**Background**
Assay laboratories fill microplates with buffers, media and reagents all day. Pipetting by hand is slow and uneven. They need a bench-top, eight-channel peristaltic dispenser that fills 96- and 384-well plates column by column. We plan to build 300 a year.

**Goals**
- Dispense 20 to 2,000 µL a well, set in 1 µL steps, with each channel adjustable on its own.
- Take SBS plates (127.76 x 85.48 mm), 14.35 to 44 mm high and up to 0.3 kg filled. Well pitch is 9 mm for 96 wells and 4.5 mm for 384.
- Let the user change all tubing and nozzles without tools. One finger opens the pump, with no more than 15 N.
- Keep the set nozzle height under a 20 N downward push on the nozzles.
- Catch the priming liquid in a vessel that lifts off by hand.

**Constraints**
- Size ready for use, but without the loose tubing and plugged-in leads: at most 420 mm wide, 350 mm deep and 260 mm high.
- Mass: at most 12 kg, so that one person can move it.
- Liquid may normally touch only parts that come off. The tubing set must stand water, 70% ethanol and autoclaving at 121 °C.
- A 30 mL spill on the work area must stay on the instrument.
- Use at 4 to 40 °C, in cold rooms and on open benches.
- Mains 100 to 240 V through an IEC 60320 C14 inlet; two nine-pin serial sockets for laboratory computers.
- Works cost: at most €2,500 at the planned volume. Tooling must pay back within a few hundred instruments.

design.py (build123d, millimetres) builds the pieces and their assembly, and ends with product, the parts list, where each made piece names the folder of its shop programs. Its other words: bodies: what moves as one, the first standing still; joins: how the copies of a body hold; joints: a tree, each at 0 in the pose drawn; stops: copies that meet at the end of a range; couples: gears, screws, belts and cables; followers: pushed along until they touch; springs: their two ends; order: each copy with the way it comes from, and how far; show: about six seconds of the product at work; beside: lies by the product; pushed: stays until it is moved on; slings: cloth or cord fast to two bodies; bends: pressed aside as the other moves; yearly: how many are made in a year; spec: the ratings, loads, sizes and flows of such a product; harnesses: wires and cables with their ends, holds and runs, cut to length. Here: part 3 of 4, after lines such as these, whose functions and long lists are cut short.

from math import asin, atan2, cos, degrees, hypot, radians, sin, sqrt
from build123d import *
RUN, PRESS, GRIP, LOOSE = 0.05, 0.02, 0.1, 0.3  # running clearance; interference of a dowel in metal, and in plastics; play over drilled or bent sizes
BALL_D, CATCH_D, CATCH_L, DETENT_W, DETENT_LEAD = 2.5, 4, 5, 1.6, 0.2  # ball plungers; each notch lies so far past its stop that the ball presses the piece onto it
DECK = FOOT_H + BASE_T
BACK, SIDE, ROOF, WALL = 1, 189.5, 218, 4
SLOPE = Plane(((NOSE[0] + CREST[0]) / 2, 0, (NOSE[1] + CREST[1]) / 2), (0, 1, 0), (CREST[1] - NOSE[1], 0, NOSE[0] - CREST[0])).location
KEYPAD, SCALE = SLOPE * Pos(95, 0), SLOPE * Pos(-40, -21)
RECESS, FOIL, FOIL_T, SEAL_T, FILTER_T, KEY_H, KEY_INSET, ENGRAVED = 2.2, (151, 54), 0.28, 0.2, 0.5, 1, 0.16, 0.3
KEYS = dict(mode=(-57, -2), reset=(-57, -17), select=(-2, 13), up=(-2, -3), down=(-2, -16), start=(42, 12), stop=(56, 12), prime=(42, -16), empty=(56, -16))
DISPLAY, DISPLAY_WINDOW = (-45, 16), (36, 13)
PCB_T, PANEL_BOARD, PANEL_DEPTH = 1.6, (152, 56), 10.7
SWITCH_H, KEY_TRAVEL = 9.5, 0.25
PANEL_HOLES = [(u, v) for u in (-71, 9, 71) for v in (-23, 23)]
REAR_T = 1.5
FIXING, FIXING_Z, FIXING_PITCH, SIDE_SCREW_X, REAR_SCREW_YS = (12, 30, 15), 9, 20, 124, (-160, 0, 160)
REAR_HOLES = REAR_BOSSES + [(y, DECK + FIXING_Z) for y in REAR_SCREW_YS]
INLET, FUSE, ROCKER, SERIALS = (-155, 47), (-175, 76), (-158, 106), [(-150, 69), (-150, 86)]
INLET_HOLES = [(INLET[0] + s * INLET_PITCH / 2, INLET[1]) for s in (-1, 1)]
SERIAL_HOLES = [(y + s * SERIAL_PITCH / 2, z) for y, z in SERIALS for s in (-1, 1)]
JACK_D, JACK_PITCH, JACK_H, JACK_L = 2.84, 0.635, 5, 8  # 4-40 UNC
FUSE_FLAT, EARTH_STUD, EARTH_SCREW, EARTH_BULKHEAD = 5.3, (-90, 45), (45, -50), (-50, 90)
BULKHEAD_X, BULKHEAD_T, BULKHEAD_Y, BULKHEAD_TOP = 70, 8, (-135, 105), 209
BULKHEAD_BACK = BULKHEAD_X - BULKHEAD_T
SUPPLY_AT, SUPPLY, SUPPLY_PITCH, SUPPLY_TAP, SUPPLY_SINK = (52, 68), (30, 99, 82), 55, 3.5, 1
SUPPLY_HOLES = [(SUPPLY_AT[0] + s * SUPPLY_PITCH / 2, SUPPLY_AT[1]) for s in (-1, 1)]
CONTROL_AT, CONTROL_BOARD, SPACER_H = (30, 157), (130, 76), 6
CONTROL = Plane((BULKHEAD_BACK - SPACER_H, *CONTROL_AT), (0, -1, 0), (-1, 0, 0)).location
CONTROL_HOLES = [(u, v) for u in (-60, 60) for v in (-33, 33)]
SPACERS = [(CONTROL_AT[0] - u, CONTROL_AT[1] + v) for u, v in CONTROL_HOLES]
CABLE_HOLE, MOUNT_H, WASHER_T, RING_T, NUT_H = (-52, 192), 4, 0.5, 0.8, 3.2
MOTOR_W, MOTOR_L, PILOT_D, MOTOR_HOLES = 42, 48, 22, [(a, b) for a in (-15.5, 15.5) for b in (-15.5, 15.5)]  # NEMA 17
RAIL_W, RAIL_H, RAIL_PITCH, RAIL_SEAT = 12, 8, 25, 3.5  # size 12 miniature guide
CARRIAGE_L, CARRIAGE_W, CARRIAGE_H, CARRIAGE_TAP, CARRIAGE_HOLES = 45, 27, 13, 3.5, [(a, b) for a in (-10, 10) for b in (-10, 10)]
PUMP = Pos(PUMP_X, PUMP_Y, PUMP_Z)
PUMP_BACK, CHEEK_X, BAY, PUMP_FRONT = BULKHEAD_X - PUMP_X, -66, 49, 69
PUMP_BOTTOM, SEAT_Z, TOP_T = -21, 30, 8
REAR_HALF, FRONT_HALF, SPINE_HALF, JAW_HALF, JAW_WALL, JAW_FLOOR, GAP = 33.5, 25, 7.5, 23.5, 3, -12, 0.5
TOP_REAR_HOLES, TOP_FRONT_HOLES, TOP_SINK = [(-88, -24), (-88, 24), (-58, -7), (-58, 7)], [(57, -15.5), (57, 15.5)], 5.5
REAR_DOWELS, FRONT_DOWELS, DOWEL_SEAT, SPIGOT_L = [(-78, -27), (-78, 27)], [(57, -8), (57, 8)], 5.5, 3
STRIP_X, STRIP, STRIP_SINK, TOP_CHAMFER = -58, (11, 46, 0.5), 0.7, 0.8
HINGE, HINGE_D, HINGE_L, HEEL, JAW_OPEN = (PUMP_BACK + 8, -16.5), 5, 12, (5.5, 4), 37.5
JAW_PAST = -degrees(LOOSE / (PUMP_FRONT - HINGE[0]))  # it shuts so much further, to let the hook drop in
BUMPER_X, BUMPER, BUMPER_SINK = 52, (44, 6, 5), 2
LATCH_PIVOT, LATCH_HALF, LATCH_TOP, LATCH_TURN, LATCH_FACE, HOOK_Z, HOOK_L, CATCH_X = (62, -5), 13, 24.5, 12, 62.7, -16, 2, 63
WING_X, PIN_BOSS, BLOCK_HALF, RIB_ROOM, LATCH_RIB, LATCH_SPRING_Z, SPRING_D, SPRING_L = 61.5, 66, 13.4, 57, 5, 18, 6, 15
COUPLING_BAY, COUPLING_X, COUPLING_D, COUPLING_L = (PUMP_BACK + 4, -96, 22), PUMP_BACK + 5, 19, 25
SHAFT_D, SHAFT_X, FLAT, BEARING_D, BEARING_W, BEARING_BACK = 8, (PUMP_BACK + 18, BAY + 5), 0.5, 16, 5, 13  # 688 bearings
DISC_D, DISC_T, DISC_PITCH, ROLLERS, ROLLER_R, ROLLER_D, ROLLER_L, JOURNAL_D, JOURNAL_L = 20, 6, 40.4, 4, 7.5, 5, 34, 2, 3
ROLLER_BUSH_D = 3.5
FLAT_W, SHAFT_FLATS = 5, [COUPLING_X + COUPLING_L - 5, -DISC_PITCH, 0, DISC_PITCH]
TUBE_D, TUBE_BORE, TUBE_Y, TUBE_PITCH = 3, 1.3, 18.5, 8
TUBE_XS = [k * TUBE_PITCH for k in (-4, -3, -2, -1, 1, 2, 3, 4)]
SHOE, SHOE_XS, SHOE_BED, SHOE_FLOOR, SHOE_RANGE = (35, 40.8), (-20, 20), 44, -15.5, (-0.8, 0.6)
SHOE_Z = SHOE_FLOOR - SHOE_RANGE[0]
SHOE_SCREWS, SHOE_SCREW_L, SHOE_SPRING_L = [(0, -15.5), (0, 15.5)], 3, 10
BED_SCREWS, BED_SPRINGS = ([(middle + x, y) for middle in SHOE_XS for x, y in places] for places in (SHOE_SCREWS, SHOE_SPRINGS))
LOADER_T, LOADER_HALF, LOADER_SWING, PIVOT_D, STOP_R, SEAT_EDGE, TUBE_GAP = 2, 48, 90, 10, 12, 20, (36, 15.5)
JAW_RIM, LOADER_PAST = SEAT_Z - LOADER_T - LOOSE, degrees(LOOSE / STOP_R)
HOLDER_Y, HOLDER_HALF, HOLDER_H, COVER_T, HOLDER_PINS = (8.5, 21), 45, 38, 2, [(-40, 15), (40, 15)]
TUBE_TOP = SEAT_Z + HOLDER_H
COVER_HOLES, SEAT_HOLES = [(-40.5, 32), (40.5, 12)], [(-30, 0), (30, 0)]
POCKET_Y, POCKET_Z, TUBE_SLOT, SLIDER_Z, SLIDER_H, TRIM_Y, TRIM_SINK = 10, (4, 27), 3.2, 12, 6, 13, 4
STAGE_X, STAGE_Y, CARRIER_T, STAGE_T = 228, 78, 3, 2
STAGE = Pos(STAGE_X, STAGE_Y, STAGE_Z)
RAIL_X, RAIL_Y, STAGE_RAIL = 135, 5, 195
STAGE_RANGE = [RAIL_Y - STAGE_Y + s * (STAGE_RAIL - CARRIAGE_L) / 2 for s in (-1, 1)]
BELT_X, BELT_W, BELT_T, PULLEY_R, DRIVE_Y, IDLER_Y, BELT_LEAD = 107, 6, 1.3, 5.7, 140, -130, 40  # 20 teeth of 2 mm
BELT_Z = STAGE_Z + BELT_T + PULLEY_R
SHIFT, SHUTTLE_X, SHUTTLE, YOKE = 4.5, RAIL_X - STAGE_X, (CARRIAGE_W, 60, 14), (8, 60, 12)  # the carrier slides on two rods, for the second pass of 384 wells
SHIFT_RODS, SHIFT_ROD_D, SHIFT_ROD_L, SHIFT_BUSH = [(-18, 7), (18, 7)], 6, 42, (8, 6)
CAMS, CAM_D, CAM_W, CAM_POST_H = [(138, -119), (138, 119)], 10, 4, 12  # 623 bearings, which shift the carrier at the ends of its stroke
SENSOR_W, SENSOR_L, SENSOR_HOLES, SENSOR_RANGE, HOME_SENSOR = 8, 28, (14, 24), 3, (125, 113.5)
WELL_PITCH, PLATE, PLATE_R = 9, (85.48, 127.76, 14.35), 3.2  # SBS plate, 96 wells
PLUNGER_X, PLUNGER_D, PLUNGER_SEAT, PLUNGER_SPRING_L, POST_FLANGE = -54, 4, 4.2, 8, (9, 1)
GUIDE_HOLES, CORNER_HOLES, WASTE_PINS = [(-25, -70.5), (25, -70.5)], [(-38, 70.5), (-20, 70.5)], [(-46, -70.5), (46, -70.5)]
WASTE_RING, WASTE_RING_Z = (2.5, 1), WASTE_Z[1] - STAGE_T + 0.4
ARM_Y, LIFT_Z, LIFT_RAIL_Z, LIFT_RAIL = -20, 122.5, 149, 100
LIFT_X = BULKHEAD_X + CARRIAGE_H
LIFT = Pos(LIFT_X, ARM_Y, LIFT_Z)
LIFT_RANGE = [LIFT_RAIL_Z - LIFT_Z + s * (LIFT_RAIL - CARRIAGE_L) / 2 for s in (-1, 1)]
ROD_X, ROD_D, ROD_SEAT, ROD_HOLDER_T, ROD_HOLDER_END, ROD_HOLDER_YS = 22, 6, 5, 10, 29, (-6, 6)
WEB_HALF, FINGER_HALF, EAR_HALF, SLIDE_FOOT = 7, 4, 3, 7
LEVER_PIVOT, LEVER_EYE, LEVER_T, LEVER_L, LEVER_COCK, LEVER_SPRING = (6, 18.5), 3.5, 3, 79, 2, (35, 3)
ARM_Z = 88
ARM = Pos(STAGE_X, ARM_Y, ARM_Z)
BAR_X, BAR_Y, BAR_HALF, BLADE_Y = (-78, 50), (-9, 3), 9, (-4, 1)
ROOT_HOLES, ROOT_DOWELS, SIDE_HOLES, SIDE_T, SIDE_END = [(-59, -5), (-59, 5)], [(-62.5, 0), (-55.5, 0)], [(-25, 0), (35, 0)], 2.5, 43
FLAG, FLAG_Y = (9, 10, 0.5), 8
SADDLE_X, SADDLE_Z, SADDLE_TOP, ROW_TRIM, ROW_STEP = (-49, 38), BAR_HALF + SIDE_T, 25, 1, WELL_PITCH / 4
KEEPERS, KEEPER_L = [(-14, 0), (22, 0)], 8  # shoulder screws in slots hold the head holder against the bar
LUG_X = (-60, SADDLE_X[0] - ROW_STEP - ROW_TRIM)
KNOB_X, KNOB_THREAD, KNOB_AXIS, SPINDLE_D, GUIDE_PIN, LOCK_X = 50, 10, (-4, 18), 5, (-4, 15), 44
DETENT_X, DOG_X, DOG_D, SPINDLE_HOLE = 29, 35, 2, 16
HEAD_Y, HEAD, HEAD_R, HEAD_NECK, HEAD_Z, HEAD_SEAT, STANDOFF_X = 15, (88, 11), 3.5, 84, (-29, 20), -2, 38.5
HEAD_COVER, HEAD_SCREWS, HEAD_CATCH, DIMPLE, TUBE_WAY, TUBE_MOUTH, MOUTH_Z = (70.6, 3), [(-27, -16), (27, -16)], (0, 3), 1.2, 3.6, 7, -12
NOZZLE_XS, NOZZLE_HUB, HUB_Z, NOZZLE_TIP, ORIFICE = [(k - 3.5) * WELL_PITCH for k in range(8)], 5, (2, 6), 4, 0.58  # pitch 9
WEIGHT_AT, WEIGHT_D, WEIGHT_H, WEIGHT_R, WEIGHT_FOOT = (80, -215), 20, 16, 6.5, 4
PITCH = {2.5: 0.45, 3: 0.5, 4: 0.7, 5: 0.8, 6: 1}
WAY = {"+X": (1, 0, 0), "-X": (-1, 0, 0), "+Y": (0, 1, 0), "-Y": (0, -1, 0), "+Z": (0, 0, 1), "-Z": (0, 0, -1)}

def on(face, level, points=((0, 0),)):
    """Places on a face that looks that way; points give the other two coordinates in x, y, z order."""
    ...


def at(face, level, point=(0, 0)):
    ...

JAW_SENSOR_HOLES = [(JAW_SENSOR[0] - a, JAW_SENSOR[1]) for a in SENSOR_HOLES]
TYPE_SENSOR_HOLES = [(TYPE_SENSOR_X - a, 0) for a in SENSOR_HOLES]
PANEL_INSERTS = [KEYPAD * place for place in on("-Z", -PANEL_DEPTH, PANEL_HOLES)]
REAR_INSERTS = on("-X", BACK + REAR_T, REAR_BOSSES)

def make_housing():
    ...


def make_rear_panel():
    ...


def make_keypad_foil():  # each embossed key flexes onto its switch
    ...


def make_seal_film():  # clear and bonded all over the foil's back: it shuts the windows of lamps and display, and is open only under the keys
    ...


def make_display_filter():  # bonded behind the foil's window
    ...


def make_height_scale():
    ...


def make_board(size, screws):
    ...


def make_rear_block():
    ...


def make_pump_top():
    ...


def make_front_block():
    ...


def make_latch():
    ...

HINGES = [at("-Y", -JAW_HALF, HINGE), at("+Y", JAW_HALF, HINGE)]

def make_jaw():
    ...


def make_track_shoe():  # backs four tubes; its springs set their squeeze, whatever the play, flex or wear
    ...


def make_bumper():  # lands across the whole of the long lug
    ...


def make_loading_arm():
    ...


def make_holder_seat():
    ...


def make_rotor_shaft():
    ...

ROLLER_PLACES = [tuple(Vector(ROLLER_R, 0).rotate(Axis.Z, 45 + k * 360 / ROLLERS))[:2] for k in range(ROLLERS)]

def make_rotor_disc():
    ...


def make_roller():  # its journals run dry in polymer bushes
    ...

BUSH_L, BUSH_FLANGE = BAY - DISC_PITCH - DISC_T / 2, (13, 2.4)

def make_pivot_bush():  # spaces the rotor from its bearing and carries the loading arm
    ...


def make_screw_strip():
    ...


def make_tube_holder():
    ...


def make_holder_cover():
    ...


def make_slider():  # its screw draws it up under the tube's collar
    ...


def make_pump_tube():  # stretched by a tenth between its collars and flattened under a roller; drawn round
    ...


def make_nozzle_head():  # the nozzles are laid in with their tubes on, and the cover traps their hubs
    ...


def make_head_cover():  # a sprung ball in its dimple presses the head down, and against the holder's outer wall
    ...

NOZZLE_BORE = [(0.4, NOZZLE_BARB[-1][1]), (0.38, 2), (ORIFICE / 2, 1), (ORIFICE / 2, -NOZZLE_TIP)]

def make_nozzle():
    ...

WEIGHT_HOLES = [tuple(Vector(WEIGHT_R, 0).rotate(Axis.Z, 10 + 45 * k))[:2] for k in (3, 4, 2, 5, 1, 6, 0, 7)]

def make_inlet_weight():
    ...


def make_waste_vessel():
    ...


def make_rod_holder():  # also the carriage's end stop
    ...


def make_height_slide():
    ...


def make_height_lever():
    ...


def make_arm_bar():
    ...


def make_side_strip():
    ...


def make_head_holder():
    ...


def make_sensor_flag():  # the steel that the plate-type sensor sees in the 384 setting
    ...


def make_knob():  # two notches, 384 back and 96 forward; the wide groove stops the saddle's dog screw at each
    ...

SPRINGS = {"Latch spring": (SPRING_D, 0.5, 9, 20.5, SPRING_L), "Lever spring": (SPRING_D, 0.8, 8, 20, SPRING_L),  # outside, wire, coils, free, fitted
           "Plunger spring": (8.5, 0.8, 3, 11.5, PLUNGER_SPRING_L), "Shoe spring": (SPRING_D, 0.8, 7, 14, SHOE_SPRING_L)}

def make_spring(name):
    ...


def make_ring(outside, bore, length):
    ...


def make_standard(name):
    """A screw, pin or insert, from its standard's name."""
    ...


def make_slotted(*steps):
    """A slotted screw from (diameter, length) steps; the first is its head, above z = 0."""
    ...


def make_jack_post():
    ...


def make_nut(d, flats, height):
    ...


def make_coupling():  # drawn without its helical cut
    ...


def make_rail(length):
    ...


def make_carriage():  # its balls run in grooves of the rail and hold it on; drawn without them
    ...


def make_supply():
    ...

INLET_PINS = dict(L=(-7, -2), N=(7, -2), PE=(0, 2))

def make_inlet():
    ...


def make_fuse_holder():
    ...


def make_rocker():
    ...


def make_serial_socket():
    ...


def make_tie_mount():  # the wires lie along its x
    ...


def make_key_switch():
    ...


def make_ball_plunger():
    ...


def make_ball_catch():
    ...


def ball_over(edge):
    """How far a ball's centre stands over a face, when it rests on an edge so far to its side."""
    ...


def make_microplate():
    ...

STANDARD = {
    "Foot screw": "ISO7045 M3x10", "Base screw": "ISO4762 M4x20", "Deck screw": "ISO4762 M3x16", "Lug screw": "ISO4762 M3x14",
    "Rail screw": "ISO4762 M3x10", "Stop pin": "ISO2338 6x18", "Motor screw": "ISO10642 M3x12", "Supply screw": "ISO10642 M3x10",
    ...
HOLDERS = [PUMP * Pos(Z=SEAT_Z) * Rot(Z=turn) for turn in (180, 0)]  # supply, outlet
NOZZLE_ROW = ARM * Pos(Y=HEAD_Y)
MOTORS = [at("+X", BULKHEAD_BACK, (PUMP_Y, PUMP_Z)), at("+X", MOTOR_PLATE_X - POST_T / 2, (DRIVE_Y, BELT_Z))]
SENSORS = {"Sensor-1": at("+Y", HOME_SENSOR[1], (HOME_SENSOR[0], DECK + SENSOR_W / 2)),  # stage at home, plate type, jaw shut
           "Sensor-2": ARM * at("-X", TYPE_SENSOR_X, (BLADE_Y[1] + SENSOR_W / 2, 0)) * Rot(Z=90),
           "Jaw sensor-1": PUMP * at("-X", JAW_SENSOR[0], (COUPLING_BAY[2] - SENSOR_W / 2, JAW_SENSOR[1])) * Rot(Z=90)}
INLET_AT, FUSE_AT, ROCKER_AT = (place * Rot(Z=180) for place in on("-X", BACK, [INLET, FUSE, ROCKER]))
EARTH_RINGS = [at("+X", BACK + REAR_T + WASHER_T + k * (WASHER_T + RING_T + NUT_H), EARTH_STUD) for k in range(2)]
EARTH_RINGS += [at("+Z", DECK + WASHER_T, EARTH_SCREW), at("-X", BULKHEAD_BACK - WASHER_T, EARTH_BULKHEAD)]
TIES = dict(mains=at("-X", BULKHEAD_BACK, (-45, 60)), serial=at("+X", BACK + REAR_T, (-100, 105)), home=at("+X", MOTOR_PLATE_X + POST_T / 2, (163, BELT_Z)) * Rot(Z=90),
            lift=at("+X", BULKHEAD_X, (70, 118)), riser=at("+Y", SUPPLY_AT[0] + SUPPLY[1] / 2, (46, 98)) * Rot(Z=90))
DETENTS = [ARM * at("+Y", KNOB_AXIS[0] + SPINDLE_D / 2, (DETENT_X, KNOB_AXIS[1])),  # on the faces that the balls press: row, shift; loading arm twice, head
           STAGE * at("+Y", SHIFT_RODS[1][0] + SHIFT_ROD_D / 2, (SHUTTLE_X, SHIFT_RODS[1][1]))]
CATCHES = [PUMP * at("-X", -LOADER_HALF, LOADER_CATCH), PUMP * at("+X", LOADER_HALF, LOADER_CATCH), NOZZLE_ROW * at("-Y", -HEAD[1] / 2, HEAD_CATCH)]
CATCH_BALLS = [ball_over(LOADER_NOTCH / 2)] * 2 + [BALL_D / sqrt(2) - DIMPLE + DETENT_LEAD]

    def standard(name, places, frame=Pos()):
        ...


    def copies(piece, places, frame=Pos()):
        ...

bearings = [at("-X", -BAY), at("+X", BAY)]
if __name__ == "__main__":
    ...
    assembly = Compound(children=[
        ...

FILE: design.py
        *copies(Torus(sum(WASTE_RING) / 2, WASTE_RING[1] / 2), on("+Z", STAGE_T + WASTE_RING_Z, WASTE_PINS), STAGE),  # Grip ring
        STAGE * make_waste_vessel(),  # Waste vessel-1
        STAGE * Pos(Z=STAGE_T) * make_microplate(),  # Microplate-1

        at("+X", BULKHEAD_X, (ARM_Y, LIFT_RAIL_Z)) * make_rail(LIFT_RAIL),  # Lift rail-1
        at("+X", BULKHEAD_X, (ARM_Y, LIFT_Z)) * make_carriage(),  # Lift carriage-1
        *copies(make_rod_holder(), [at(face, LIFT_RAIL_Z + s * LIFT_RAIL / 2, (LIFT_X, ARM_Y)) for face, s in (("+Z", -1), ("-Z", 1))]),  # Rod holder
        Pos(LIFT_X + ROD_X, ARM_Y, LIFT_RAIL_Z - LIFT_RAIL / 2 - ROD_SEAT) * make_ring(ROD_D, 0, LIFT_RAIL + 2 * ROD_SEAT),  # Lock rod-1
        LIFT * make_height_slide(),  # Height slide-1
        *standard("Slide screw", on("+X", SLIDE_FOOT, CARRIAGE_HOLES), LIFT),  # Slide screw
        LIFT * Pos(LEVER_PIVOT[0], 0, LEVER_PIVOT[1]) * Rot(Y=-LEVER_COCK) * make_height_lever(),  # Height lever-1
        *standard("Lever pin", on("+Y", -WEB_HALF, [LEVER_PIVOT]), LIFT),  # Lever pin
        LIFT * Pos(LEVER_SPRING[0], 0, LEVER_SPRING[1]) * make_spring("Lever spring"),  # Lever spring-1
        ARM * make_arm_bar(),  # Arm bar-1
        *standard("Arm screw", on("-Y", BLADE_Y[0], TYPE_SENSOR_HOLES) + on("-Y", BAR_Y[0], ROOT_HOLES), ARM),  # Arm screw
        *standard("Arm dowel", on("+Y", BAR_Y[0], ROOT_DOWELS), ARM),  # Arm dowel
        *copies(make_slotted((7, 1.8), (4, KEEPER_L), (3, 4.5)), on("-Y", BAR_Y[1] - KEEPER_L, KEEPERS), ARM),  # Keeper screw
        ARM * make_side_strip(),  # Side strip-1
        *standard("Strip screw", on("-Y", BAR_Y[0] - SIDE_T, SIDE_HOLES), ARM),  # Strip screw
        *standard("Guide pin", on("+X", LUG_X[0], [GUIDE_PIN]), ARM),  # Guide pin
        ARM * make_head_holder(),  # Head holder-1
        ARM * at("-X", SADDLE_X[0], (FLAG_Y, 0)) * make_sensor_flag(),  # Sensor flag-1
        ARM * at("+X", KNOB_X, KNOB_AXIS) * make_knob(),  # Knob-1
        *copies(make_standard("ISO4026 M3x4"), on("+Z", SADDLE_TOP, [(LOCK_X, KNOB_AXIS[0])]), ARM),  # Lock screw
        ARM * at("+Y", KNOB_AXIS[0] + 3.3, (DOG_X, KNOB_AXIS[1])) * make_slotted((3, 6.5), (DOG_D, 1.5)),  # Dog screw-1
        *copies(make_ball_plunger(), [place * Pos(Z=LOOSE) for place in DETENTS]),  # Detent
        *copies(Sphere(BALL_D / 2), [place * Pos(Z=ball_over(DETENT_W / 2 - DETENT_LEAD)) for place in DETENTS]),  # Detent ball
        *copies(make_ball_catch(), [place * Pos(Z=LOOSE) for place in CATCHES]),  # Catch
        *copies(Sphere(BALL_D / 2), [place * Pos(Z=z) for place, z in zip(CATCHES, CATCH_BALLS)]),  # Catch ball

        PUMP * make_rear_block(),  # Rear block-1
        PUMP * make_front_block(),  # Front block-1
        PUMP * make_pump_top(),  # Pump top-1
        *standard("Pump dowel", on("+Z", SEAT_Z - DOWEL_SEAT, REAR_DOWELS + FRONT_DOWELS), PUMP),  # Pump dowel
        *standard("Top screw", on("+Z", SEAT_Z + TOP_T - TOP_SINK, TOP_REAR_HOLES + TOP_FRONT_HOLES), PUMP),  # Top screw
        *copies(make_ring(8 + GRIP, 0, 1.3), on("-Z", SEAT_Z + TOP_T - 0.2, TOP_FRONT_HOLES), PUMP),  # Screw cap
        PUMP * Pos(STRIP_X, 0, SEAT_Z + TOP_T - STRIP_SINK + STRIP[2]) * make_screw_strip(),  # Screw strip-1
        HOLDERS[1] * make_holder_seat(),  # Holder seat-1
        *standard("Seat screw", on("-Z", SEAT_Z - LOADER_T, SEAT_HOLES), PUMP),  # Seat screw
        PUMP * make_rotor_shaft(),  # Rotor shaft-1
        *copies(make_rotor_disc(), [at("+X", x) for x in SHAFT_FLATS[1:]], PUMP),  # Rotor disc
        *copies(make_roller(), on("+X", -DISC_PITCH / 2, ROLLER_PLACES) + on("+X", DISC_PITCH / 2, ROLLER_PLACES), PUMP),  # Roller
        *copies(make_ring(ROLLER_BUSH_D, JOURNAL_D, JOURNAL_L), [place for x in SHAFT_FLATS[1:3] for place in on("+X", x, ROLLER_PLACES) + on("-X", x + DISC_PITCH, ROLLER_PLACES)], PUMP),  # Roller bush
        *copies(make_pivot_bush(), [place * Pos(Z=-BUSH_L) for place in bearings], PUMP),  # Pivot bush
        *copies(make_ring(10.6, SHAFT_D, BEARING_W), bearings, PUMP),  # Inner ring
        *copies(make_ring(BEARING_D, 10.7, BEARING_W), bearings, PUMP),  # Outer ring
        PUMP * at("+X", COUPLING_X) * make_coupling(),  # Coupling-1
        PUMP * make_loading_arm(),  # Loading arm-1
        *standard("Swing pin", on("+X", -BAY - 8, [(0, STOP_R)]), PUMP),  # Swing pin
        *standard("Holder pin", [holder * Pos(x, y, -LOADER_T) for holder in HOLDERS for x, y in HOLDER_PINS]),  # Holder pin
        PUMP * make_jaw(),  # Jaw-1
        PUMP * at("-Z", PUMP_BOTTOM + BUMPER_SINK, (BUMPER_X, 0)) * make_bumper(),  # Bumper-1
        *copies(make_track_shoe(), [Pos(x, 0) for x in SHOE_XS], PUMP),  # Track shoe
        *copies(make_spring("Shoe spring"), on("+Z", SHOE_FLOOR, BED_SPRINGS), PUMP),  # Shoe spring
        *copies(make_slotted((7, 1.8), (4, SHOE_SCREW_L), (3, 4.5)), on("-Z", SHOE_Z - SHOE_SCREW_L, BED_SCREWS), PUMP),  # Shoe screw
        *copies(make_slotted((9, 4), (HINGE_D, HINGE_L), (4, 8)), [place * Pos(Z=HINGE_L) for place in HINGES], PUMP),  # Hinge screw
        *copies(make_ring(9, HINGE_D + GRIP, GAP), [place * Pos(Z=z) for z in (0, REAR_HALF - JAW_HALF) for place in HINGES], PUMP),  # Friction washer
        *copies(make_ring(10, 5.2, 1.5), [place * Pos(Z=HINGE_L - 1.5) for place in HINGES], PUMP),  # Disc spring
        PUMP * make_latch(),  # Latch-1
        *standard("Latch pin", on("+Y", -LATCH_HALF, [LATCH_PIVOT]), PUMP),  # Latch pin
        PUMP * at("+X", PUMP_FRONT - SPRING_L, (0, LATCH_SPRING_Z)) * make_spring("Latch spring"),  # Latch spring-1
        *standard("Sensor screw", on("+Y", REAR_HALF, JAW_SENSOR_HOLES), PUMP),  # Sensor screw

        *copies(make_tube_holder(), HOLDERS),  # Tube holder
        *copies(make_holder_cover(), [holder * Pos(Y=HOLDER_Y[1]) for holder in HOLDERS]),  # Holder cover
        *standard("Cover screw", [holder * place for holder in HOLDERS for place in on("+Y", HOLDER_Y[1] + COVER_T, COVER_HOLES)]),  # Cover screw
        *copies(make_slider(), on("+Z", SLIDER_Z, [(-x, TRIM_Y) for x in TUBE_XS]), HOLDERS[0]),  # Slider
        *standard("Calibration screw", on("+Z", HOLDER_H - TRIM_SINK, [(-x, TRIM_Y) for x in TUBE_XS]), HOLDERS[0]),  # Calibration screw
        *copies(make_pump_tube(), [Pos(x, 0) for x in TUBE_XS], PUMP),  # Pump tube
        NOZZLE_ROW * make_nozzle_head(),  # Nozzle head-1
        NOZZLE_ROW * make_head_cover(),  # Head cover-1
        *standard("Head screw", on("-Y", -HEAD[1] / 2, HEAD_SCREWS), NOZZLE_ROW),  # Head screw
        *copies(make_nozzle(), on("+Z", HEAD_Z[0], [(x, 0) for x in NOZZLE_XS]), NOZZLE_ROW),  # Nozzle
        *copies(make_ring(3, 0, 16), on("+Z", HEAD_Z[0] - NOZZLE_TIP - GAP, [(-STANDOFF_X, 0), (STANDOFF_X, 0)]), NOZZLE_ROW),  # Standoff pin
        Pos(*WEIGHT_AT) * make_inlet_weight(),  # Inlet weight-1

        Pos(BULKHEAD_BACK, *SUPPLY_AT) * make_supply(),  # Power supply-1
        *standard("Supply screw", on("+X", BULKHEAD_X - SUPPLY_SINK, SUPPLY_HOLES)),  # Supply screw
        CONTROL * make_board(CONTROL_BOARD, CONTROL_HOLES),  # Control board-1
        *copies(make_ring(6, 3.2, SPACER_H), on("-X", BULKHEAD_BACK, SPACERS)),  # Spacer
        *standard("Board screw", on("+Z", PCB_T, CONTROL_HOLES), CONTROL),  # Board screw
        Pos() * make_housing(),  # Housing-1
        *standard("Panel insert", PANEL_INSERTS),  # Panel insert
        *standard("Rear insert", REAR_INSERTS),  # Rear insert

        *standard("Side screw", [at(face, s * SIDE, (SIDE_SCREW_X, DECK + FIXING_Z)) for face, s in (("-Y", -1), ("+Y", 1))]),  # Side screw
        KEYPAD * Pos(Z=-PANEL_DEPTH - PCB_T) * make_board(PANEL_BOARD, PANEL_HOLES),  # Panel board-1
        *copies(make_key_switch(), on("+Z", -PANEL_DEPTH, KEYS.values()), KEYPAD),  # Key switch
        *copies(make_ring(3.5, 0, 8), on("-Z", SWITCH_H - PANEL_DEPTH, KEYS.values()), KEYPAD),  # Key stem
        *standard("Panel screw", on("-Z", -PANEL_DEPTH - PCB_T, PANEL_HOLES), KEYPAD),  # Panel screw
        KEYPAD * Pos(Z=-RECESS) * make_seal_film(),  # Seal film-1
        KEYPAD * Pos(Z=SEAL_T + FOIL_T - RECESS) * make_keypad_foil(),  # Keypad foil-1
        KEYPAD * Pos(*DISPLAY, -RECESS) * make_display_filter(),  # Display filter-1
        SCALE * make_height_scale(),  # Height scale-1
        Pos(BACK, 0) * make_rear_panel(),  # Rear panel-1
        *standard("Rear screw", on("-X", BACK, REAR_HOLES)),  # Rear screw
        INLET_AT * make_inlet(),  # Mains inlet-1
        *standard("Inlet screw", on("-X", BACK - 3, INLET_HOLES)),  # Inlet screw
        FUSE_AT * make_fuse_holder(),  # Fuse holder-1
        ROCKER_AT * make_rocker(),  # Mains switch-1
        *copies(make_serial_socket(), on("-X", BACK, SERIALS)),  # Serial socket
        *copies(make_jack_post(), on("-X", BACK - 1, SERIAL_HOLES)),  # Jack post
        *copies(make_nut(JACK_D, 4.75, 1.6), on("+X", BACK + REAR_T, SERIAL_HOLES)),  # Jack nut
        *copies(make_nut(3, 5.5, 2.4), on("+X", BACK + REAR_T, INLET_HOLES)),  # Socket nut
        *standard("Earth stud", on("+X", BACK, [EARTH_STUD])),  # Earth stud
        *copies(make_nut(4, 7, NUT_H), [ring * Pos(Z=RING_T) for ring in EARTH_RINGS[:2]]),  # Earth nut
        *copies(make_ring(8, 4.3, WASHER_T), [ring * Pos(Z=-WASHER_T) for ring in EARTH_RINGS]),  # Lock washer
        *standard("Earth screw", [ring * Pos(Z=RING_T) for ring in EARTH_RINGS[2:]]),  # Earth screw
        *copies(make_tie_mount(), TIES.values()),  # Tie mount
    ])


def each(name, last, first=1):
    return [f"{name}-{k}" for k in range(first, last + 1)]


def point(frame, x=0, y=0, z=0):
    return list((frame * Pos(x, y, z)).position)


def put(names, face=None, travel=30, **more):
    return {"put": [names] if isinstance(names, str) else names, **({"from": WAY.get(face, face), "travel": travel} if face else {}), **more}


def joint(name, kind, parent, place, face, limits=None, **more):
    return {"name": name, "type": kind, "on": parent, "moves": name, "at": place, "axis": WAY.get(face, face), **({"range": limits} if limits else {}), **more}


def threads(places, d, length, male=False):
    return [{"male": male, "d": d, "pitch": PITCH.get(d, JACK_PITCH), "from": point(place), "to": point(place, z=-length)} for place in places]


def act(name, moved, grip, place, by, *curve, hold="Base-1"):
    return {"act": name, "joint": moved, "from": curve[0][0], "to": curve[-1][0], "grip": grip, "at": place, "hold": hold, "by": by, "curve": curve, "source": "worked"}


def unit(name, material, finish, grams, **more):
    return {"bought": name, "material": material, "finish": finish, "grams": grams, **more}


# Black and blue "paint" on aluminium is dyed anodising, and fluoropolymer on the base; the rear panel is powder-coated
ALU, SHEET, BAR, BLACK, IVORY = "aluminium 6061-T6", "stainless steel 304", "stainless steel 303", "#17181d paint", "#dedbd0 paint"
MADE = {
    (ALU, BLACK): ["Base", "Long lug", "Short lug", "Arched lug", "Splash guard", "Bulkhead", "Brace", "Rear block", "Front block", "Pump top", "Jaw", "Track shoe", "Side strip", "Rod holder"],
    ("aluminium 5052-H32", BLACK): ["Window liner"],
    (ALU, "aluminium"): ["Fixing block", "Motor plate", "Idler post", "Belt clamp", "Shuttle", "Yoke", "Height slide", "Arm bar", "Head holder", "Latch"],
    (ALU, "#17539c paint"): ["Height scale"],
    (SHEET, "stainless steel"): ["Belt plate", "Carrier", "Stage", "Loading arm", "Holder seat", *SPRINGS],
    (BAR, "stainless steel"): ["Plunger", "Stage post", "Waste pin", "Rotor shaft", "Rotor disc", "Roller"],
    ("stainless steel 17-4PH", "stainless steel"): ["Knob", "Shift rod"],
    ("stainless steel 420", "stainless steel"): ["Height lever"],
    ("stainless steel 430", "stainless steel"): ["Sensor flag"],
    ("stainless steel 316", "stainless steel"): ["Inlet weight"],
    ("phosphor bronze", "bronze"): ["Pivot bush", "Plunger bush"],
    ("steel DC01", IVORY): ["Rear panel"],
    ("cast polyurethane", IVORY): ["Housing"],
    ("acetal (POM)", "black plastic"): ["Plate guide", "Corner guide"],
    ("stainless spring steel 301", "stainless steel"): ["Plate spring"],
    ("PP", "black plastic"): ["Tube holder", "Holder cover", "Slider", "Nozzle head", "Head cover"],
    ("rubber EPDM", "black rubber"): ["Bumper", "Guard gasket"],
    ("PP", "#e4e7e8 plastic"): ["Waste vessel"],
    ("PP medical", "#e4e7e8 plastic"): ["Nozzle"],
    ("PET", "#d2d6d8 plastic"): ["Keypad foil"],
    ("PET", "clear"): ["Seal film"],
    ("PET", "#3a1014 plastic"): ["Display filter"],
    ("PET", "#2a2b30 plastic"): ["Screw strip"],
    ("FR4", "green plastic"): ["Control board", "Panel board"],
}
STEPPER, IDLER = "NEMA 17 stepper motor 48 mm 1.8 deg 1 A 0.5 N m 7 W", "GT2 idler 20 teeth with ball bearings"
DETENT, CATCH, SWITCH = "spring ball plunger M4x9 8 N", "press-fit spring ball plunger 4 x 5, 8 N", "tactile switch 6 x 6 x 9.5, 1.6 N, 12 V 50 mA"
PIECES = {
    **{name: {"folder": name.lower().replace(" ", "_"), "material": material, "finish": finish} for (material, finish), names in MADE.items() for name in names},
    **{name: {"bought": size, **({"finish": "stainless steel"} if size.startswith("ISO") else {})} for name, size in STANDARD.items()},
    "Inner ring": {"bought": "BEARING 688"}, "Outer ring": {"bought": "BEARING 688"}, "Cam hub": {"bought": "BEARING 623"}, "Cam roller": {"bought": "BEARING 623"},
    "Grip ring": {"bought": "ORING 2.5x1", "material": "rubber EPDM"},
    "Foot": unit("screw-on rubber foot 20 x 10 with steel washer", "rubber", "black rubber", 3.5),
    "Cam post": unit("stainless spacer 5 x 3.1 x 12", "stainless steel", "stainless steel", 1.1),
    "Roller bush": unit("dry-running polymer plain bearing 2 x 3.5 x 3", "acetal (POM)", "#d9cf9a plastic", 0.03),
    "Shift bush": unit("oil-filled sintered bronze bush 6 x 8 x 6", "sintered bronze", "bronze", 0.9),
    **{name: unit(f"shoulder screw DIN 923 M3x{length}", "stainless steel", "stainless steel", 0.8 + length / 10, threads=threads(on("+Z", -length), 3, 4.5, True))
       for name, length in (("Shoe screw", SHOE_SCREW_L), ("Keeper screw", KEEPER_L))},
    "Hinge screw": unit("ground shoulder screw 5 x 12, M4", "stainless steel", "stainless steel", 4.5, threads=threads(on("+Z", -HINGE_L), 4, 8, True)),
    "Friction washer": unit("nylon washer 9 x 5.1 x 0.5", "PA6", "white plastic", 0.03),
    "Disc spring": unit("three disc springs DIN 2093 B10 in series, 2.1 free, 190 N at 1.5", "stainless spring steel 301", "stainless steel", 0.5),
    "Dog screw": unit("dog-point set screw ISO 7435 M3x8", "stainless steel", "stainless steel", 0.35, threads=threads(on("+Z", 6.5), 3, 6.5, True)),
    "Jack post": unit("D-sub female screwlock 4-40 UNC", "brass", "chrome", 0.9, threads=threads(on("+Z", 0), JACK_D, JACK_L, True) + threads(on("+Z", JACK_H), JACK_D, JACK_H - 1)),
    "Jack nut": unit("hexagon nut 4-40 UNC", "brass", "chrome", 0.2, threads=threads(on("+Z", 1.6), JACK_D, 1.6)),
    "Catch": unit(CATCH, "stainless steel", "stainless steel", 0.3), "Catch ball": unit(CATCH, "stainless steel", "stainless steel", 0.06),
    "Motor": unit(STEPPER, "steel", "blackened steel", 350, threads=threads(on("+Z", 0, MOTOR_HOLES), 3, 5)),
    "Motor shaft": unit(STEPPER, "steel", "steel", 7),
    **{f"{axis} {part}": unit(f"stainless ball linear guide MGN12H {length}", "stainless steel", "stainless steel", grams, **more)
       for axis, length in (("Stage", STAGE_RAIL), ("Lift", LIFT_RAIL))
       for part, grams, more in (("rail", 0.65 * length, {}), ("carriage", 54, {"threads": threads(on("+Z", CARRIAGE_H, CARRIAGE_HOLES), 3, CARRIAGE_TAP)}))},
    "Pulley": unit("GT2 pulley 20 teeth bore 5", "aluminium", "aluminium", 6, threads=threads(on("+Y", 8, [(0, -8)]), 3, 5.5)),
    "Idler": unit(IDLER, "aluminium", "aluminium", 4), "Idler hub": unit(IDLER, "steel", "steel", 2),
    "Belt": unit("GT2 timing belt 580 x 6", "rubber", "black rubber", 6),
    "Coupling": unit("beam coupling 19 x 25 bores 5 and 8", "aluminium", "aluminium", 15, threads=threads(on("+Y", COUPLING_D / 2, [(0, 5), (0, COUPLING_L - 5)]), 3, 7)),
    "Lock rod": unit("hardened ground stainless shaft 6 x 110", "stainless steel 440C", "stainless steel", 24),
    "Detent": unit(DETENT, "stainless steel", "stainless steel", 0.6, threads=threads(on("+Z", 9), 4, 9, True)),
    "Detent ball": unit(DETENT, "stainless steel", "stainless steel", 0.06),
    "Levelling screw": unit("nylon set screw M4x4", "PA6", "white plastic", 0.1, threads=threads(on("+Z", 0), 4, 4, True)),
    "Lock screw": unit("nylon-tipped stainless set screw M3x4", "stainless steel", "stainless steel", 0.2, threads=threads(on("+Z", 0), 3, 4, True)),
    "Standoff pin": unit("half-length grooved pin ISO 8745 3x16", "stainless steel", "stainless steel", 0.9),  # drawn without the ridges that bite
    "Screw cap": unit("counterbore cap 8", "LDPE", "#2a2b30 plastic", 0.1),  # drawn solid, with its ribs squeezed as they are in the hole
    "Key switch": unit(SWITCH, "PA6", "black plastic", 0.2), "Key stem": unit(SWITCH, "PA6", "black plastic", 0.1),
    "Lock washer": unit("serrated lock washer DIN 6798 A 4.3", "stainless steel", "stainless steel", 0.14),
    "Tie mount": unit("adhesive cable tie mount 12 x 12", "PA6", "white plastic", 0.35),
    "Spacer": unit("nylon spacer 6 x 3.2 x 6", "PA6", "white plastic", 0.2),
    **{name: unit(f"inductive proximity sensor 8 x 8, {face} face, range 3 mm, NPN open collector, 24 V 0.2 W with lead", "PBT-GF30", "black plastic", 12,
                  threads=threads(on("+Y", SENSOR_W / 2, [(0, a) for a in SENSOR_HOLES]), 3, SENSOR_W)) for name, face in (("Sensor", "end"), ("Jaw sensor", "side"))},
    "Power supply": unit("enclosed power supply 100-240 V to 24 V 50 W", "aluminium", "aluminium", 230, threads=threads(on("+X", 0, [(s * SUPPLY_PITCH / 2, 0) for s in (-1, 1)]), 3, SUPPLY_TAP)),
    "Mains inlet": unit("IEC 60320 C14 inlet 250 V 10 A", "PA6", "black plastic", 12),
    "Fuse holder": unit("snap-in fuse holder 5 x 20 with fuse T2A 250 V", "PA6", "black plastic", 8),
    "Serial socket": unit("D-sub 9 socket with solder cups", "steel", "zinc steel", 7),
    "Pump tube": unit("two-stop silicone pump tubing 1.3 x 3, 800 long", "silicone", "#eceeee plastic", 1.2, tube=TUBE_D),
    "Microplate": unit("96-well SBS microplate", "PS", "clear", 45, prop=True),
}
PIECES["Keypad foil"]["flexible"] = PIECES["Plate spring"]["flexible"] = True
PIECES["Knob"]["threads"] = threads(on("+Z", -2), 6, 8, True)
PIECES["Side strip"]["threads"] = threads(on("+X", KNOB_X - 1, [KNOB_AXIS]), 6, 10)


def end(copy, by, place, face, **more):
    return {"on": copy, "by": by, "at": place, "out": WAY[face], **more}


def plug(ref, board="Control board-1"):
    return {"board": board, "ref": ref}


def tie(name, bundle):
    place = TIES[name]
    return {name: {"tie": f"Tie mount-{list(TIES).index(name) + 1}", "at": point(place, z=MOUNT_H + bundle / 2), "along": tuple(Plane(place).x_dir)}}


def terminal(k):  # of the supply: live, neutral, earth, minus, plus
    return end("Power supply-1", "ferrule", [BULKHEAD_BACK - 12, SUPPLY_AT[0] - SUPPLY[1] / 2, SUPPLY_AT[1] + 9.5 * (k - 2)], "-Y", row=WAY["+Z"], pitch=9.5)


def harness(name, after, a, b, way, wires, cover=None, **more):
    """One run from a to b; wires are (net, pin at a, pin at b, kind, amps)."""
    run = ["a", *way, "b"]
    return {"name": name, "after": after, "ends": {"a": a, "b": b}, "runs": [{"via": run, "cover": cover} if cover else run],
            "wires": [[net, f"a.{i}", f"b.{j}", kind, amps] for net, i, j, kind, amps in wires], **more}


def in_order(nets, size, colours, amps):
    return [(net, k, k, f"{size} {colour}", amps) for k, (net, colour) in enumerate(zip(nets, colours.split()), 1)]


def motor_lead(k, axis, place, face, ref, way):
    return harness(f"{axis.title()} motor", "Board screw-1", end(f"Motor-{k}", "lead", point(MOTORS[k - 1], *place, 7 - MOTOR_L), face), plug(ref), way,
                   in_order([f"{axis}_{coil}" for coil in ("A2", "A1", "B1", "B2")], "AWG24", "black green red blue", 1))


def sensor_lead(copy, net, face, ref, way, **more):
    return harness(f"{net.title()} sensor", "Board screw-1", end(copy, "lead", point(SENSORS[copy], z=SENSOR_L), face), {**plug(ref), "keyed": "label"}, way,
                   in_order(["+24V", net, "GND"], "AWG26 flex", "brown black blue", 0.02), "grey sleeve", **more)


def hose(name, after, a, b, *way):
    return {"name": name, "after": after, "ends": {"a": a, "b": b}, "runs": [["a", *way, "b"]], "cables": [{"kind": "white silicone hose", "d": TUBE_D, "from": "a", "to": "b"}]}


LIVE, NEUTRAL, EARTH = (f"0.75 mm2 {colour}" for colour in ("brown", "blue", "green-yellow"))
INLET_TABS = {pin: end("Mains inlet-1", "spade 4.8", point(INLET_AT, *place, -22), "+X") for pin, place in INLET_PINS.items()}
FUSE_TABS = [end("Fuse holder-1", "spade 4.8", point(FUSE_AT, 0, y, -34), "+X") for y in (-3.5, 3.5)]
ROCKER_TABS = [end("Mains switch-1", "spade 4.8", point(ROCKER_AT, x, 0, -17), "+X") for x in (3.5, -3.5)]
CUPS = [end(f"Serial socket-{k}", "solder", point(place, z=-7), "+X", row=WAY["+Y"], pitch=2.77) for k, place in enumerate(on("-X", BACK, SERIALS), 1)]
HARNESSES = [  # long enough to lay the rear panel flat
    harness("Inlet to fuse", "Inlet screw-1", INLET_TABS["L"], FUSE_TABS[0], [60, [56, -160, 56]], [("L", 1, 1, LIVE, 0.5)], "sleeve"),
    harness("Fuse to switch", "Inlet screw-1", FUSE_TABS[1], ROCKER_TABS[0], [55, [55, -168, 95]], [("L1", 1, 1, LIVE, 0.5)], "sleeve"),
    harness("Earth", "Inlet screw-1", INLET_TABS["PE"], end("Earth stud-1", "ring M4", point(EARTH_RINGS[0]), "-Y"), [85, [42, -135, 53]], [("PE", 1, 1, EARTH, 0)]),
    {"name": "Bonding", "after": "Side screw-2",
     "ends": {"stud": end("Earth stud-1", "ring M4", point(EARTH_RINGS[1]), "+Z"), "base": end("Earth screw-1", "ring M4", point(EARTH_RINGS[2]), "-X"), "psu": terminal(2),
              "bulkhead": end("Earth screw-2", "ring M4", point(EARTH_RINGS[3]), "-Y")},
     "runs": [["stud", 120, [18, -75, 78], "base"], ["base", 90, [24, -35, 50], "psu"], ["stud", 140, [30, -105, 100], "bulkhead"]],
     "wires": [["PE", f"{a}.1", f"{b}.1", EARTH] for a, b in (("stud", "base"), ("base", "psu"), ("stud", "bulkhead"))]},
    {"name": "Mains", "after": "Side screw-2", "ends": {"switch": ROCKER_TABS[1], "inlet": INLET_TABS["N"], "psu": terminal(0)}, "holds": tie("mains", 5),
     "runs": [{"via": via, "cover": "sleeve"} for via in (["switch", 210, [52, -125, 125], "mains", 48, "psu"], ["inlet", 150, [50, -140, 30], "mains"])],
     "wires": [["L2", "switch.1", "psu.1", LIVE, 0.5], ["N", "inlet.1", "psu.2", NEUTRAL, 0.5]]},
    harness("24 V", "Board screw-1", terminal(3), plug("J1"), [70, [36, -22, 100]], [("GND", 1, 2, "AWG22 black", 2), ("VIN", 2, 1, "AWG22 red", 2)], "twisted"),
    motor_lead(1, "PUMP", (MOTOR_W / 2, 0), "+Y", "J2", [65]),
    motor_lead(2, "STAGE", (0, MOTOR_W / 2), "+Z", "J3", [115, [30, 112, 125]]),
    sensor_lead("Sensor-1", "HOME", "+Y", "J5", [52, [116, 162, 24], "home", 115, [80, 140, 72], "riser", 95, [32, 105, 155]], holds={**tie("home", 3), **tie("riser", 3)}),
    sensor_lead("Jaw sensor-1", "COVER", "-X", "J4", [172, [106, -80, 175], [104, -80, 198], [96, -64, 205], [BULKHEAD_X, *CABLE_HOLE], [36, -38, 188]]),
    sensor_lead("Sensor-2", "TYPE", "-X", "J6", [16, "blade", 130, [118, 5, 88], "lift", 130, [62, 114, 140], [32, 102, 172]],
                holds={"blade": {"tie": "Height slide-1", "at": [132, ARM_Y + BLADE_Y[1] + 2, ARM_Z], "along": WAY["-X"]}, **tie("lift", 3)}),
    harness("Panel", "Side screw-2", plug("J1", "Panel board-1"), plug("J7"), [150, [70, 128, 180], [30, 95, 195]],
            in_order(["+5V", "SDA", "SCL", "GND"], "AWG26", "red white yellow black", 0.2), "twisted"),
    {"name": "Serial", "after": "Side screw-2", "ends": {"board": plug("J8"), "com1": CUPS[0], "com2": CUPS[1]}, "holds": tie("serial", 3.5),
     "runs": [{"via": via, "cover": "sleeve"} for via in (["board", 215, [25, -50, 70], "serial", 80, [22, -135, 78], "com1"], ["serial", 70, [22, -135, 92], "com2"])],
     "wires": [[net, f"board.{3 * k + pin}", f"com{k + 1}.{cup}", f"AWG26 {colour}", 0.01] for k in range(2)
               for pin, cup, net, colour in ((1, 2, f"TXD{k + 1}", "orange"), (2, 3, f"RXD{k + 1}", "white"), (3, 5, "GND", "black"))]},
]
# Supply tube and outlet tube are the pump tube's own tails, pulled through the weight and pushed over the nozzle's barb
for k, (x, nozzle, (a, b)) in enumerate(zip(TUBE_XS, NOZZLE_XS, WEIGHT_HOLES), 1):
    supply, outlet = (end(f"Pump tube-{k}", "lead", point(PUMP, x, y, TUBE_TOP), "+Z") for y in (-TUBE_Y, TUBE_Y))
    HARNESSES += [
        hose(f"Supply tube {k}", "Inlet weight-1", end("Inlet weight-1", "fitting", point(Pos(*WEIGHT_AT), a, b, WEIGHT_H), "+Z"), supply, 385, point(Pos(*WEIGHT_AT), 10 + a, b, 190), point(PUMP, 0.7 * x - 50, -55, 105)),
        hose(f"Outlet tube {k}", f"Nozzle-{k}", outlet, end(f"Nozzle-{k}", "fitting", point(NOZZLE_ROW, nozzle, 0, HEAD_Z[0] + NOZZLE_BORE[0][1]), "+Z"), 245,
             point(PUMP, x + 4, 55, 105), point(NOZZLE_ROW, nozzle, 0, HEAD_Z[1] + 10))]
INWARD = tuple(-Plane(SLOPE).z_dir)
OUTWARD = tuple(Plane(SLOPE).z_dir)
FIRST_COLUMN = ARM_Y + HEAD_Y - STAGE_Y + 5.5 * WELL_PITCH
DEGREES = 360 / BELT_LEAD  # of the pulley, for each mm of the stage
BALLS = {"row ball": ("Detent ball-1", "row", "Knob-1"), "shift ball": ("Detent ball-2", "carriage", "Shift rod-2"),  # the ball, what carries it, what it presses
         "rear loader ball": ("Catch ball-1", "frame", "Loading arm-1"), "front loader ball": ("Catch ball-2", "frame", "Loading arm-1"), "head ball": ("Catch ball-3", "row", "Head cover-1")}

product = {
    "name": "Eight-channel peristaltic microplate dispenser",
    "yearly": 300,
    "pieces": PIECES,
    "bodies": {
        "frame": ["Base-1"],
        "rotor": ["Rotor shaft-1", "Motor shaft-1", "Coupling-1", *each("Rotor disc", 3), *each("Roller bush", 16), *each("Set screw", 5), *each("Pivot bush", 2), *each("Inner ring", 2)],
        **{f"roller {k}": [f"Roller-{k}"] for k in range(1, 9)},
        **{f"{name} key": [f"Key stem-{k}"] for k, name in enumerate(KEYS, 1)},
        "jaw": ["Jaw-1", "Bumper-1", *each("Hinge screw", 2), *each("Disc spring", 2), *each("Friction washer", 4), *each("Shoe spring", 8)],
        **{f"shoe {k}": [f"Track shoe-{k}", *each("Shoe screw", 2 * k, 2 * k - 1)] for k in (1, 2)},
        "latch": ["Latch-1"],
        "loader": ["Loading arm-1", *each("Holder pin", 2), "Tube holder-1", "Holder cover-1", *each("Cover screw", 2), *each("Slider", 8), *each("Calibration screw", 8)],
        "drive": ["Motor shaft-2", "Pulley-1", "Set screw-6"],
        "idler": ["Idler-1"],
        "carriage": ["Stage carriage-1", "Belt plate-1", "Shuttle-1", *each("Shift bush", 4), "Detent-2", *each("Shuttle screw", 4), "Belt clamp-1", *each("Clamp screw", 2), "Home pin-1"],
        "shift": ["Carrier-1", "Yoke-1", *each("Carrier screw", 3), *each("Shift rod", 2), *each("Rod clip", 2), *each("Levelling screw", 2), "Plunger bush-1", "Plunger spring-1"],
        **{f"cam {k}": [f"Cam roller-{k}"] for k in (1, 2)},
        "plunger": ["Plunger-1", "Washer-3", "Plunger clip-1"],
        "stage": ["Stage-1", *each("Stage post", 2), *each("Post screw", 2), "Plate guide-1", "Corner guide-1", *each("Guide screw", 4), "Plate spring-1", "Leaf screw-1",
                  *each("Waste pin", 2), *each("Grip ring", 2)],
        "plate": ["Microplate-1"],
        "waste": ["Waste vessel-1"],
        "lift": ["Lift carriage-1", "Height slide-1", *each("Slide screw", 4), "Lever pin-1", "Lever spring-1", "Sensor-2", "Arm bar-1", *each("Arm screw", 4), *each("Arm dowel", 2),
                 "Side strip-1", *each("Strip screw", 2), "Guide pin-1"],
        "lever": ["Height lever-1"],
        "lock": ["Lock screw-1"],
        "knob": ["Knob-1"],
        "row": ["Head holder-1", "Sensor flag-1", "Detent-1", "Dog screw-1", "Catch-3", *each("Keeper screw", 2)],
        **{name: [ball] for name, (ball, _, _) in BALLS.items()},
        "head": ["Nozzle head-1", "Head cover-1", *each("Head screw", 2), *each("Nozzle", 8), *each("Standoff pin", 2)],
    },
    "joins": [[a, b, how] for names, b, how in [
        (["Bumper-1"], "Jaw-1", "glue"), (each("Stop pin", 2), "Base-1", "press"), (each("Shift bush", 4), "Shuttle-1", "press"), (each("Shift rod", 2), "Yoke-1", "press"),
        (["Plunger bush-1"], "Carrier-1", "press"), (["Catch-3"], "Head holder-1", "press"),
        *[(each("Roller bush", last, first), f"Rotor disc-{k}", "press") for k, first, last in ((1, 1, 4), (2, 5, 12), (3, 13, 16))],
        (["Home pin-1"], "Belt plate-1", "press"), (each("Waste pin", 2), "Plate guide-1", "press"), (["Lever pin-1"], "Height slide-1", "press"), (["Guide pin-1", *each("Arm dowel", 2)], "Arm bar-1", "press"),
        (["Outer ring-1", "Swing pin-1", "Catch-1", *each("Pump dowel", 2)], "Rear block-1", "press"), (["Outer ring-2", "Latch pin-1", "Catch-2", *each("Pump dowel", 4, 3)], "Front block-1", "press"),
        (each("Inner ring", 2), "Rotor shaft-1", "press"),  # a push fit on ground bar, with retaining compound
        (each("Screw cap", 2), "Pump top-1", "press"), (["Screw strip-1"], "Pump top-1", "glue"),
        (each("Holder pin", 2), "Loading arm-1", "press"), (each("Holder pin", 4, 3), "Holder seat-1", "press"),
        # The tubes' pull, not weight, seats these; the holders lift off their pins with the cartridge once the loading arm is down
        (["Tube holder-1"], "Loading arm-1", "rests"), (["Tube holder-2"], "Holder seat-1", "rests"), (each("Calibration screw", 8), "Tube holder-1", "rests"),
        (each("Standoff pin", 2), "Nozzle head-1", "press"),
        (each("Panel insert", 6) + each("Rear insert", 4), "Housing-1", "overmould"), (["Seal film-1", "Height scale-1"], "Housing-1", "glue"),
        (["Keypad foil-1", "Display filter-1"], "Seal film-1", "glue"), (["Fuse holder-1", "Mains switch-1"], "Rear panel-1", "snap"),
        (["Earth stud-1"], "Rear panel-1", "press"),  # a self-clinching stud, drawn without its flush, ribbed head
        *[([f"Tie mount-{k}"], f"{name}-1", "glue") for k, name in enumerate(("Bulkhead", "Rear panel", "Motor plate", "Bulkhead", "Power supply"), 1)],
        (each("Key switch", len(KEYS)), "Panel board-1", "solder"), (["Sensor flag-1"], "Head holder-1", "glue"),
    ] for a in names],
    "joints": [
        joint("rotor", "hinge", "frame", point(PUMP), "+X"),
        *[joint(f"roller {k + 1}", "hinge", "rotor", point(PUMP, (k // ROLLERS - 0.5) * DISC_PITCH, *ROLLER_PLACES[k % ROLLERS]), "+X") for k in range(8)],
        *[joint(f"{name} key", "slide", "frame", point(KEYPAD, u, v, -PANEL_DEPTH), INWARD, [0, KEY_TRAVEL]) for name, (u, v) in KEYS.items()],
        joint("latch", "hinge", "frame", point(PUMP, LATCH_PIVOT[0], 0, LATCH_PIVOT[1]), "-Y", [0, LATCH_TURN]),
        joint("jaw", "hinge", "frame", point(PUMP, HINGE[0], 0, HINGE[1]), "+Y", [JAW_PAST, JAW_OPEN], after={"latch": LATCH_TURN}, holds_by=["Latch-1", "Jaw-1"]),
        joint("loader", "hinge", "frame", point(PUMP), "+X", [-LOADER_PAST, LOADER_SWING + LOADER_PAST], after={"latch": LATCH_TURN, "jaw": JAW_OPEN}, holds_by=["Catch ball-1", "Loading arm-1"]),
        *[joint(f"shoe {k}", "slide", "jaw", point(PUMP, x, 0, SHOE_Z), "+Z", SHOE_RANGE) for k, x in enumerate(SHOE_XS, 1)],
        joint("drive", "hinge", "frame", [BELT_X, DRIVE_Y, BELT_Z], "+X", [y * DEGREES for y in STAGE_RANGE]),
        joint("idler", "hinge", "frame", [BELT_X, IDLER_Y, BELT_Z], "+X"),
        joint("carriage", "slide", "frame", [RAIL_X, STAGE_Y, DECK + RAIL_H], "+Y", STAGE_RANGE),
        joint("shift", "slide", "carriage", point(STAGE, SHUTTLE_X, *SHIFT_RODS[1]), "+X", [-SHIFT, 0], holds_by=["Detent ball-2", "Shift rod-2"]),
        *[joint(f"cam {k}", "hinge", "frame", [*place, DECK + CAM_POST_H], "+Z") for k, place in enumerate(CAMS, 1)],
        joint("plunger", "slide", "shift", point(STAGE, PLUNGER_X), "+Z", [-0.5, 2]),
        joint("stage", "slide", "shift", point(STAGE), "+X", [0, 40], comes_out=True, holds_by=["Plunger-1", "Stage-1"]),
        joint("plate", "slide", "stage", point(STAGE), "+Z", [0, 20], comes_out=True),
        # The O-rings keep the waste vessel seated; once pulled over them, it is in the hand
        joint("waste", "slide", "stage", point(STAGE, 0, WASTE_PINS[0][1]), "+Z", [0, 20], comes_out=True, after={"lever": LEVER_COCK, "lift": 40}, holds_by="hand"),
        joint("lift", "slide", "frame", point(LIFT), "+Z", LIFT_RANGE, after={"lever": LEVER_COCK}, holds_by=["Height lever-1", "Lock rod-1"]),
        joint("lever", "hinge", "lift", point(LIFT, LEVER_PIVOT[0], 0, LEVER_PIVOT[1]), "+Y", [0, LEVER_COCK]),
        joint("lock", "screw", "lift", point(ARM, LOCK_X, *KNOB_AXIS), "+Z", [0, 8 * 360], pitch=PITCH[3], comes_out=True),
        joint("knob", "screw", "lift", point(ARM, KNOB_X, *KNOB_AXIS), "+X", [-360 * ROW_TRIM, 360 * ROW_TRIM], pitch=PITCH[6], after={"lock": 180, "row": -ROW_STEP / 2}, holds_by=["Lock screw-1", "Knob-1"]),
        joint("row", "slide", "lift", point(ARM, 0, *KNOB_AXIS), "+X", [-ROW_STEP, 0], holds_by=["Detent ball-1", "Knob-1"]),
        *[joint(name, "slide", body, point(place), tuple(Plane(place).z_dir), [-0.1, 0.6]) for (name, (_, body, _)), place in zip(BALLS.items(), DETENTS + CATCHES)],
        joint("head", "slide", "row", point(NOZZLE_ROW), "+Z", [0, 46], comes_out=True, holds_by=["Catch ball-3", "Head cover-1"]),
    ],
    "stops": [{"joint": name, "at": value, "between": [a, b]} for name, value, a, b in [
        ("latch", 0, "Latch-1", "Front block-1"), ("latch", LATCH_TURN, "Latch-1", "Front block-1"),
        ("jaw", JAW_PAST, "Jaw-1", "Pump top-1"), ("jaw", JAW_OPEN, "Bumper-1", "Long lug-1"),
        *[stop for k in (1, 2) for stop in ((f"shoe {k}", SHOE_RANGE[0], f"Track shoe-{k}", "Jaw-1"), (f"shoe {k}", SHOE_RANGE[1], f"Shoe screw-{2 * k}", "Jaw-1"))],
        ("shift", -SHIFT, "Yoke-1", "Shuttle-1"), ("shift", 0, "Rod clip-1", "Shuttle-1"),
        ("loader", -LOADER_PAST, "Loading arm-1", "Swing pin-1"), ("loader", LOADER_SWING + LOADER_PAST, "Loading arm-1", "Swing pin-1"),
        ("carriage", STAGE_RANGE[0], "Stage carriage-1", "Stop pin-1"), ("carriage", STAGE_RANGE[1], "Stage carriage-1", "Stop pin-2"),
        ("lift", LIFT_RANGE[0], "Lift carriage-1", "Rod holder-1"), ("lift", LIFT_RANGE[1], "Lift carriage-1", "Rod holder-2"),
        ("lever", LEVER_COCK, "Height lever-1", "Height slide-1"), ("row", -ROW_STEP, "Dog screw-1", "Knob-1"), ("row", 0, "Dog screw-1", "Knob-1")]],
    # The belt clamp is no wheel: it grips the belt's lower strand, which moves 40 mm for each turn of the pulley
    "couples": [{"follows": "idler", "drive": "drive", "between": ["Idler-1", "Pulley-1"], "belt": "Belt-1"},
                {"follows": "carriage", "drive": "drive", "ratio": 1 / DEGREES, "between": ["Belt clamp-1", "Pulley-1"], "belt": "Belt-1"}],
    "followers": [{"joint": "shift", "between": ["Carrier-1", *each("Cam roller", 2)], "pushed": True}, {"joint": "plunger", "between": ["Plunger-1", "Stage-1"], "toward": -1},
                  *[{"joint": name, "between": [ball, other], "toward": -1} for name, (ball, _, other) in BALLS.items()],
                  *[{"joint": f"shoe {k}", "between": [f"Track shoe-{k}", f"Pump tube-{4 * k}"], "toward": 1} for k in (1, 2)]],
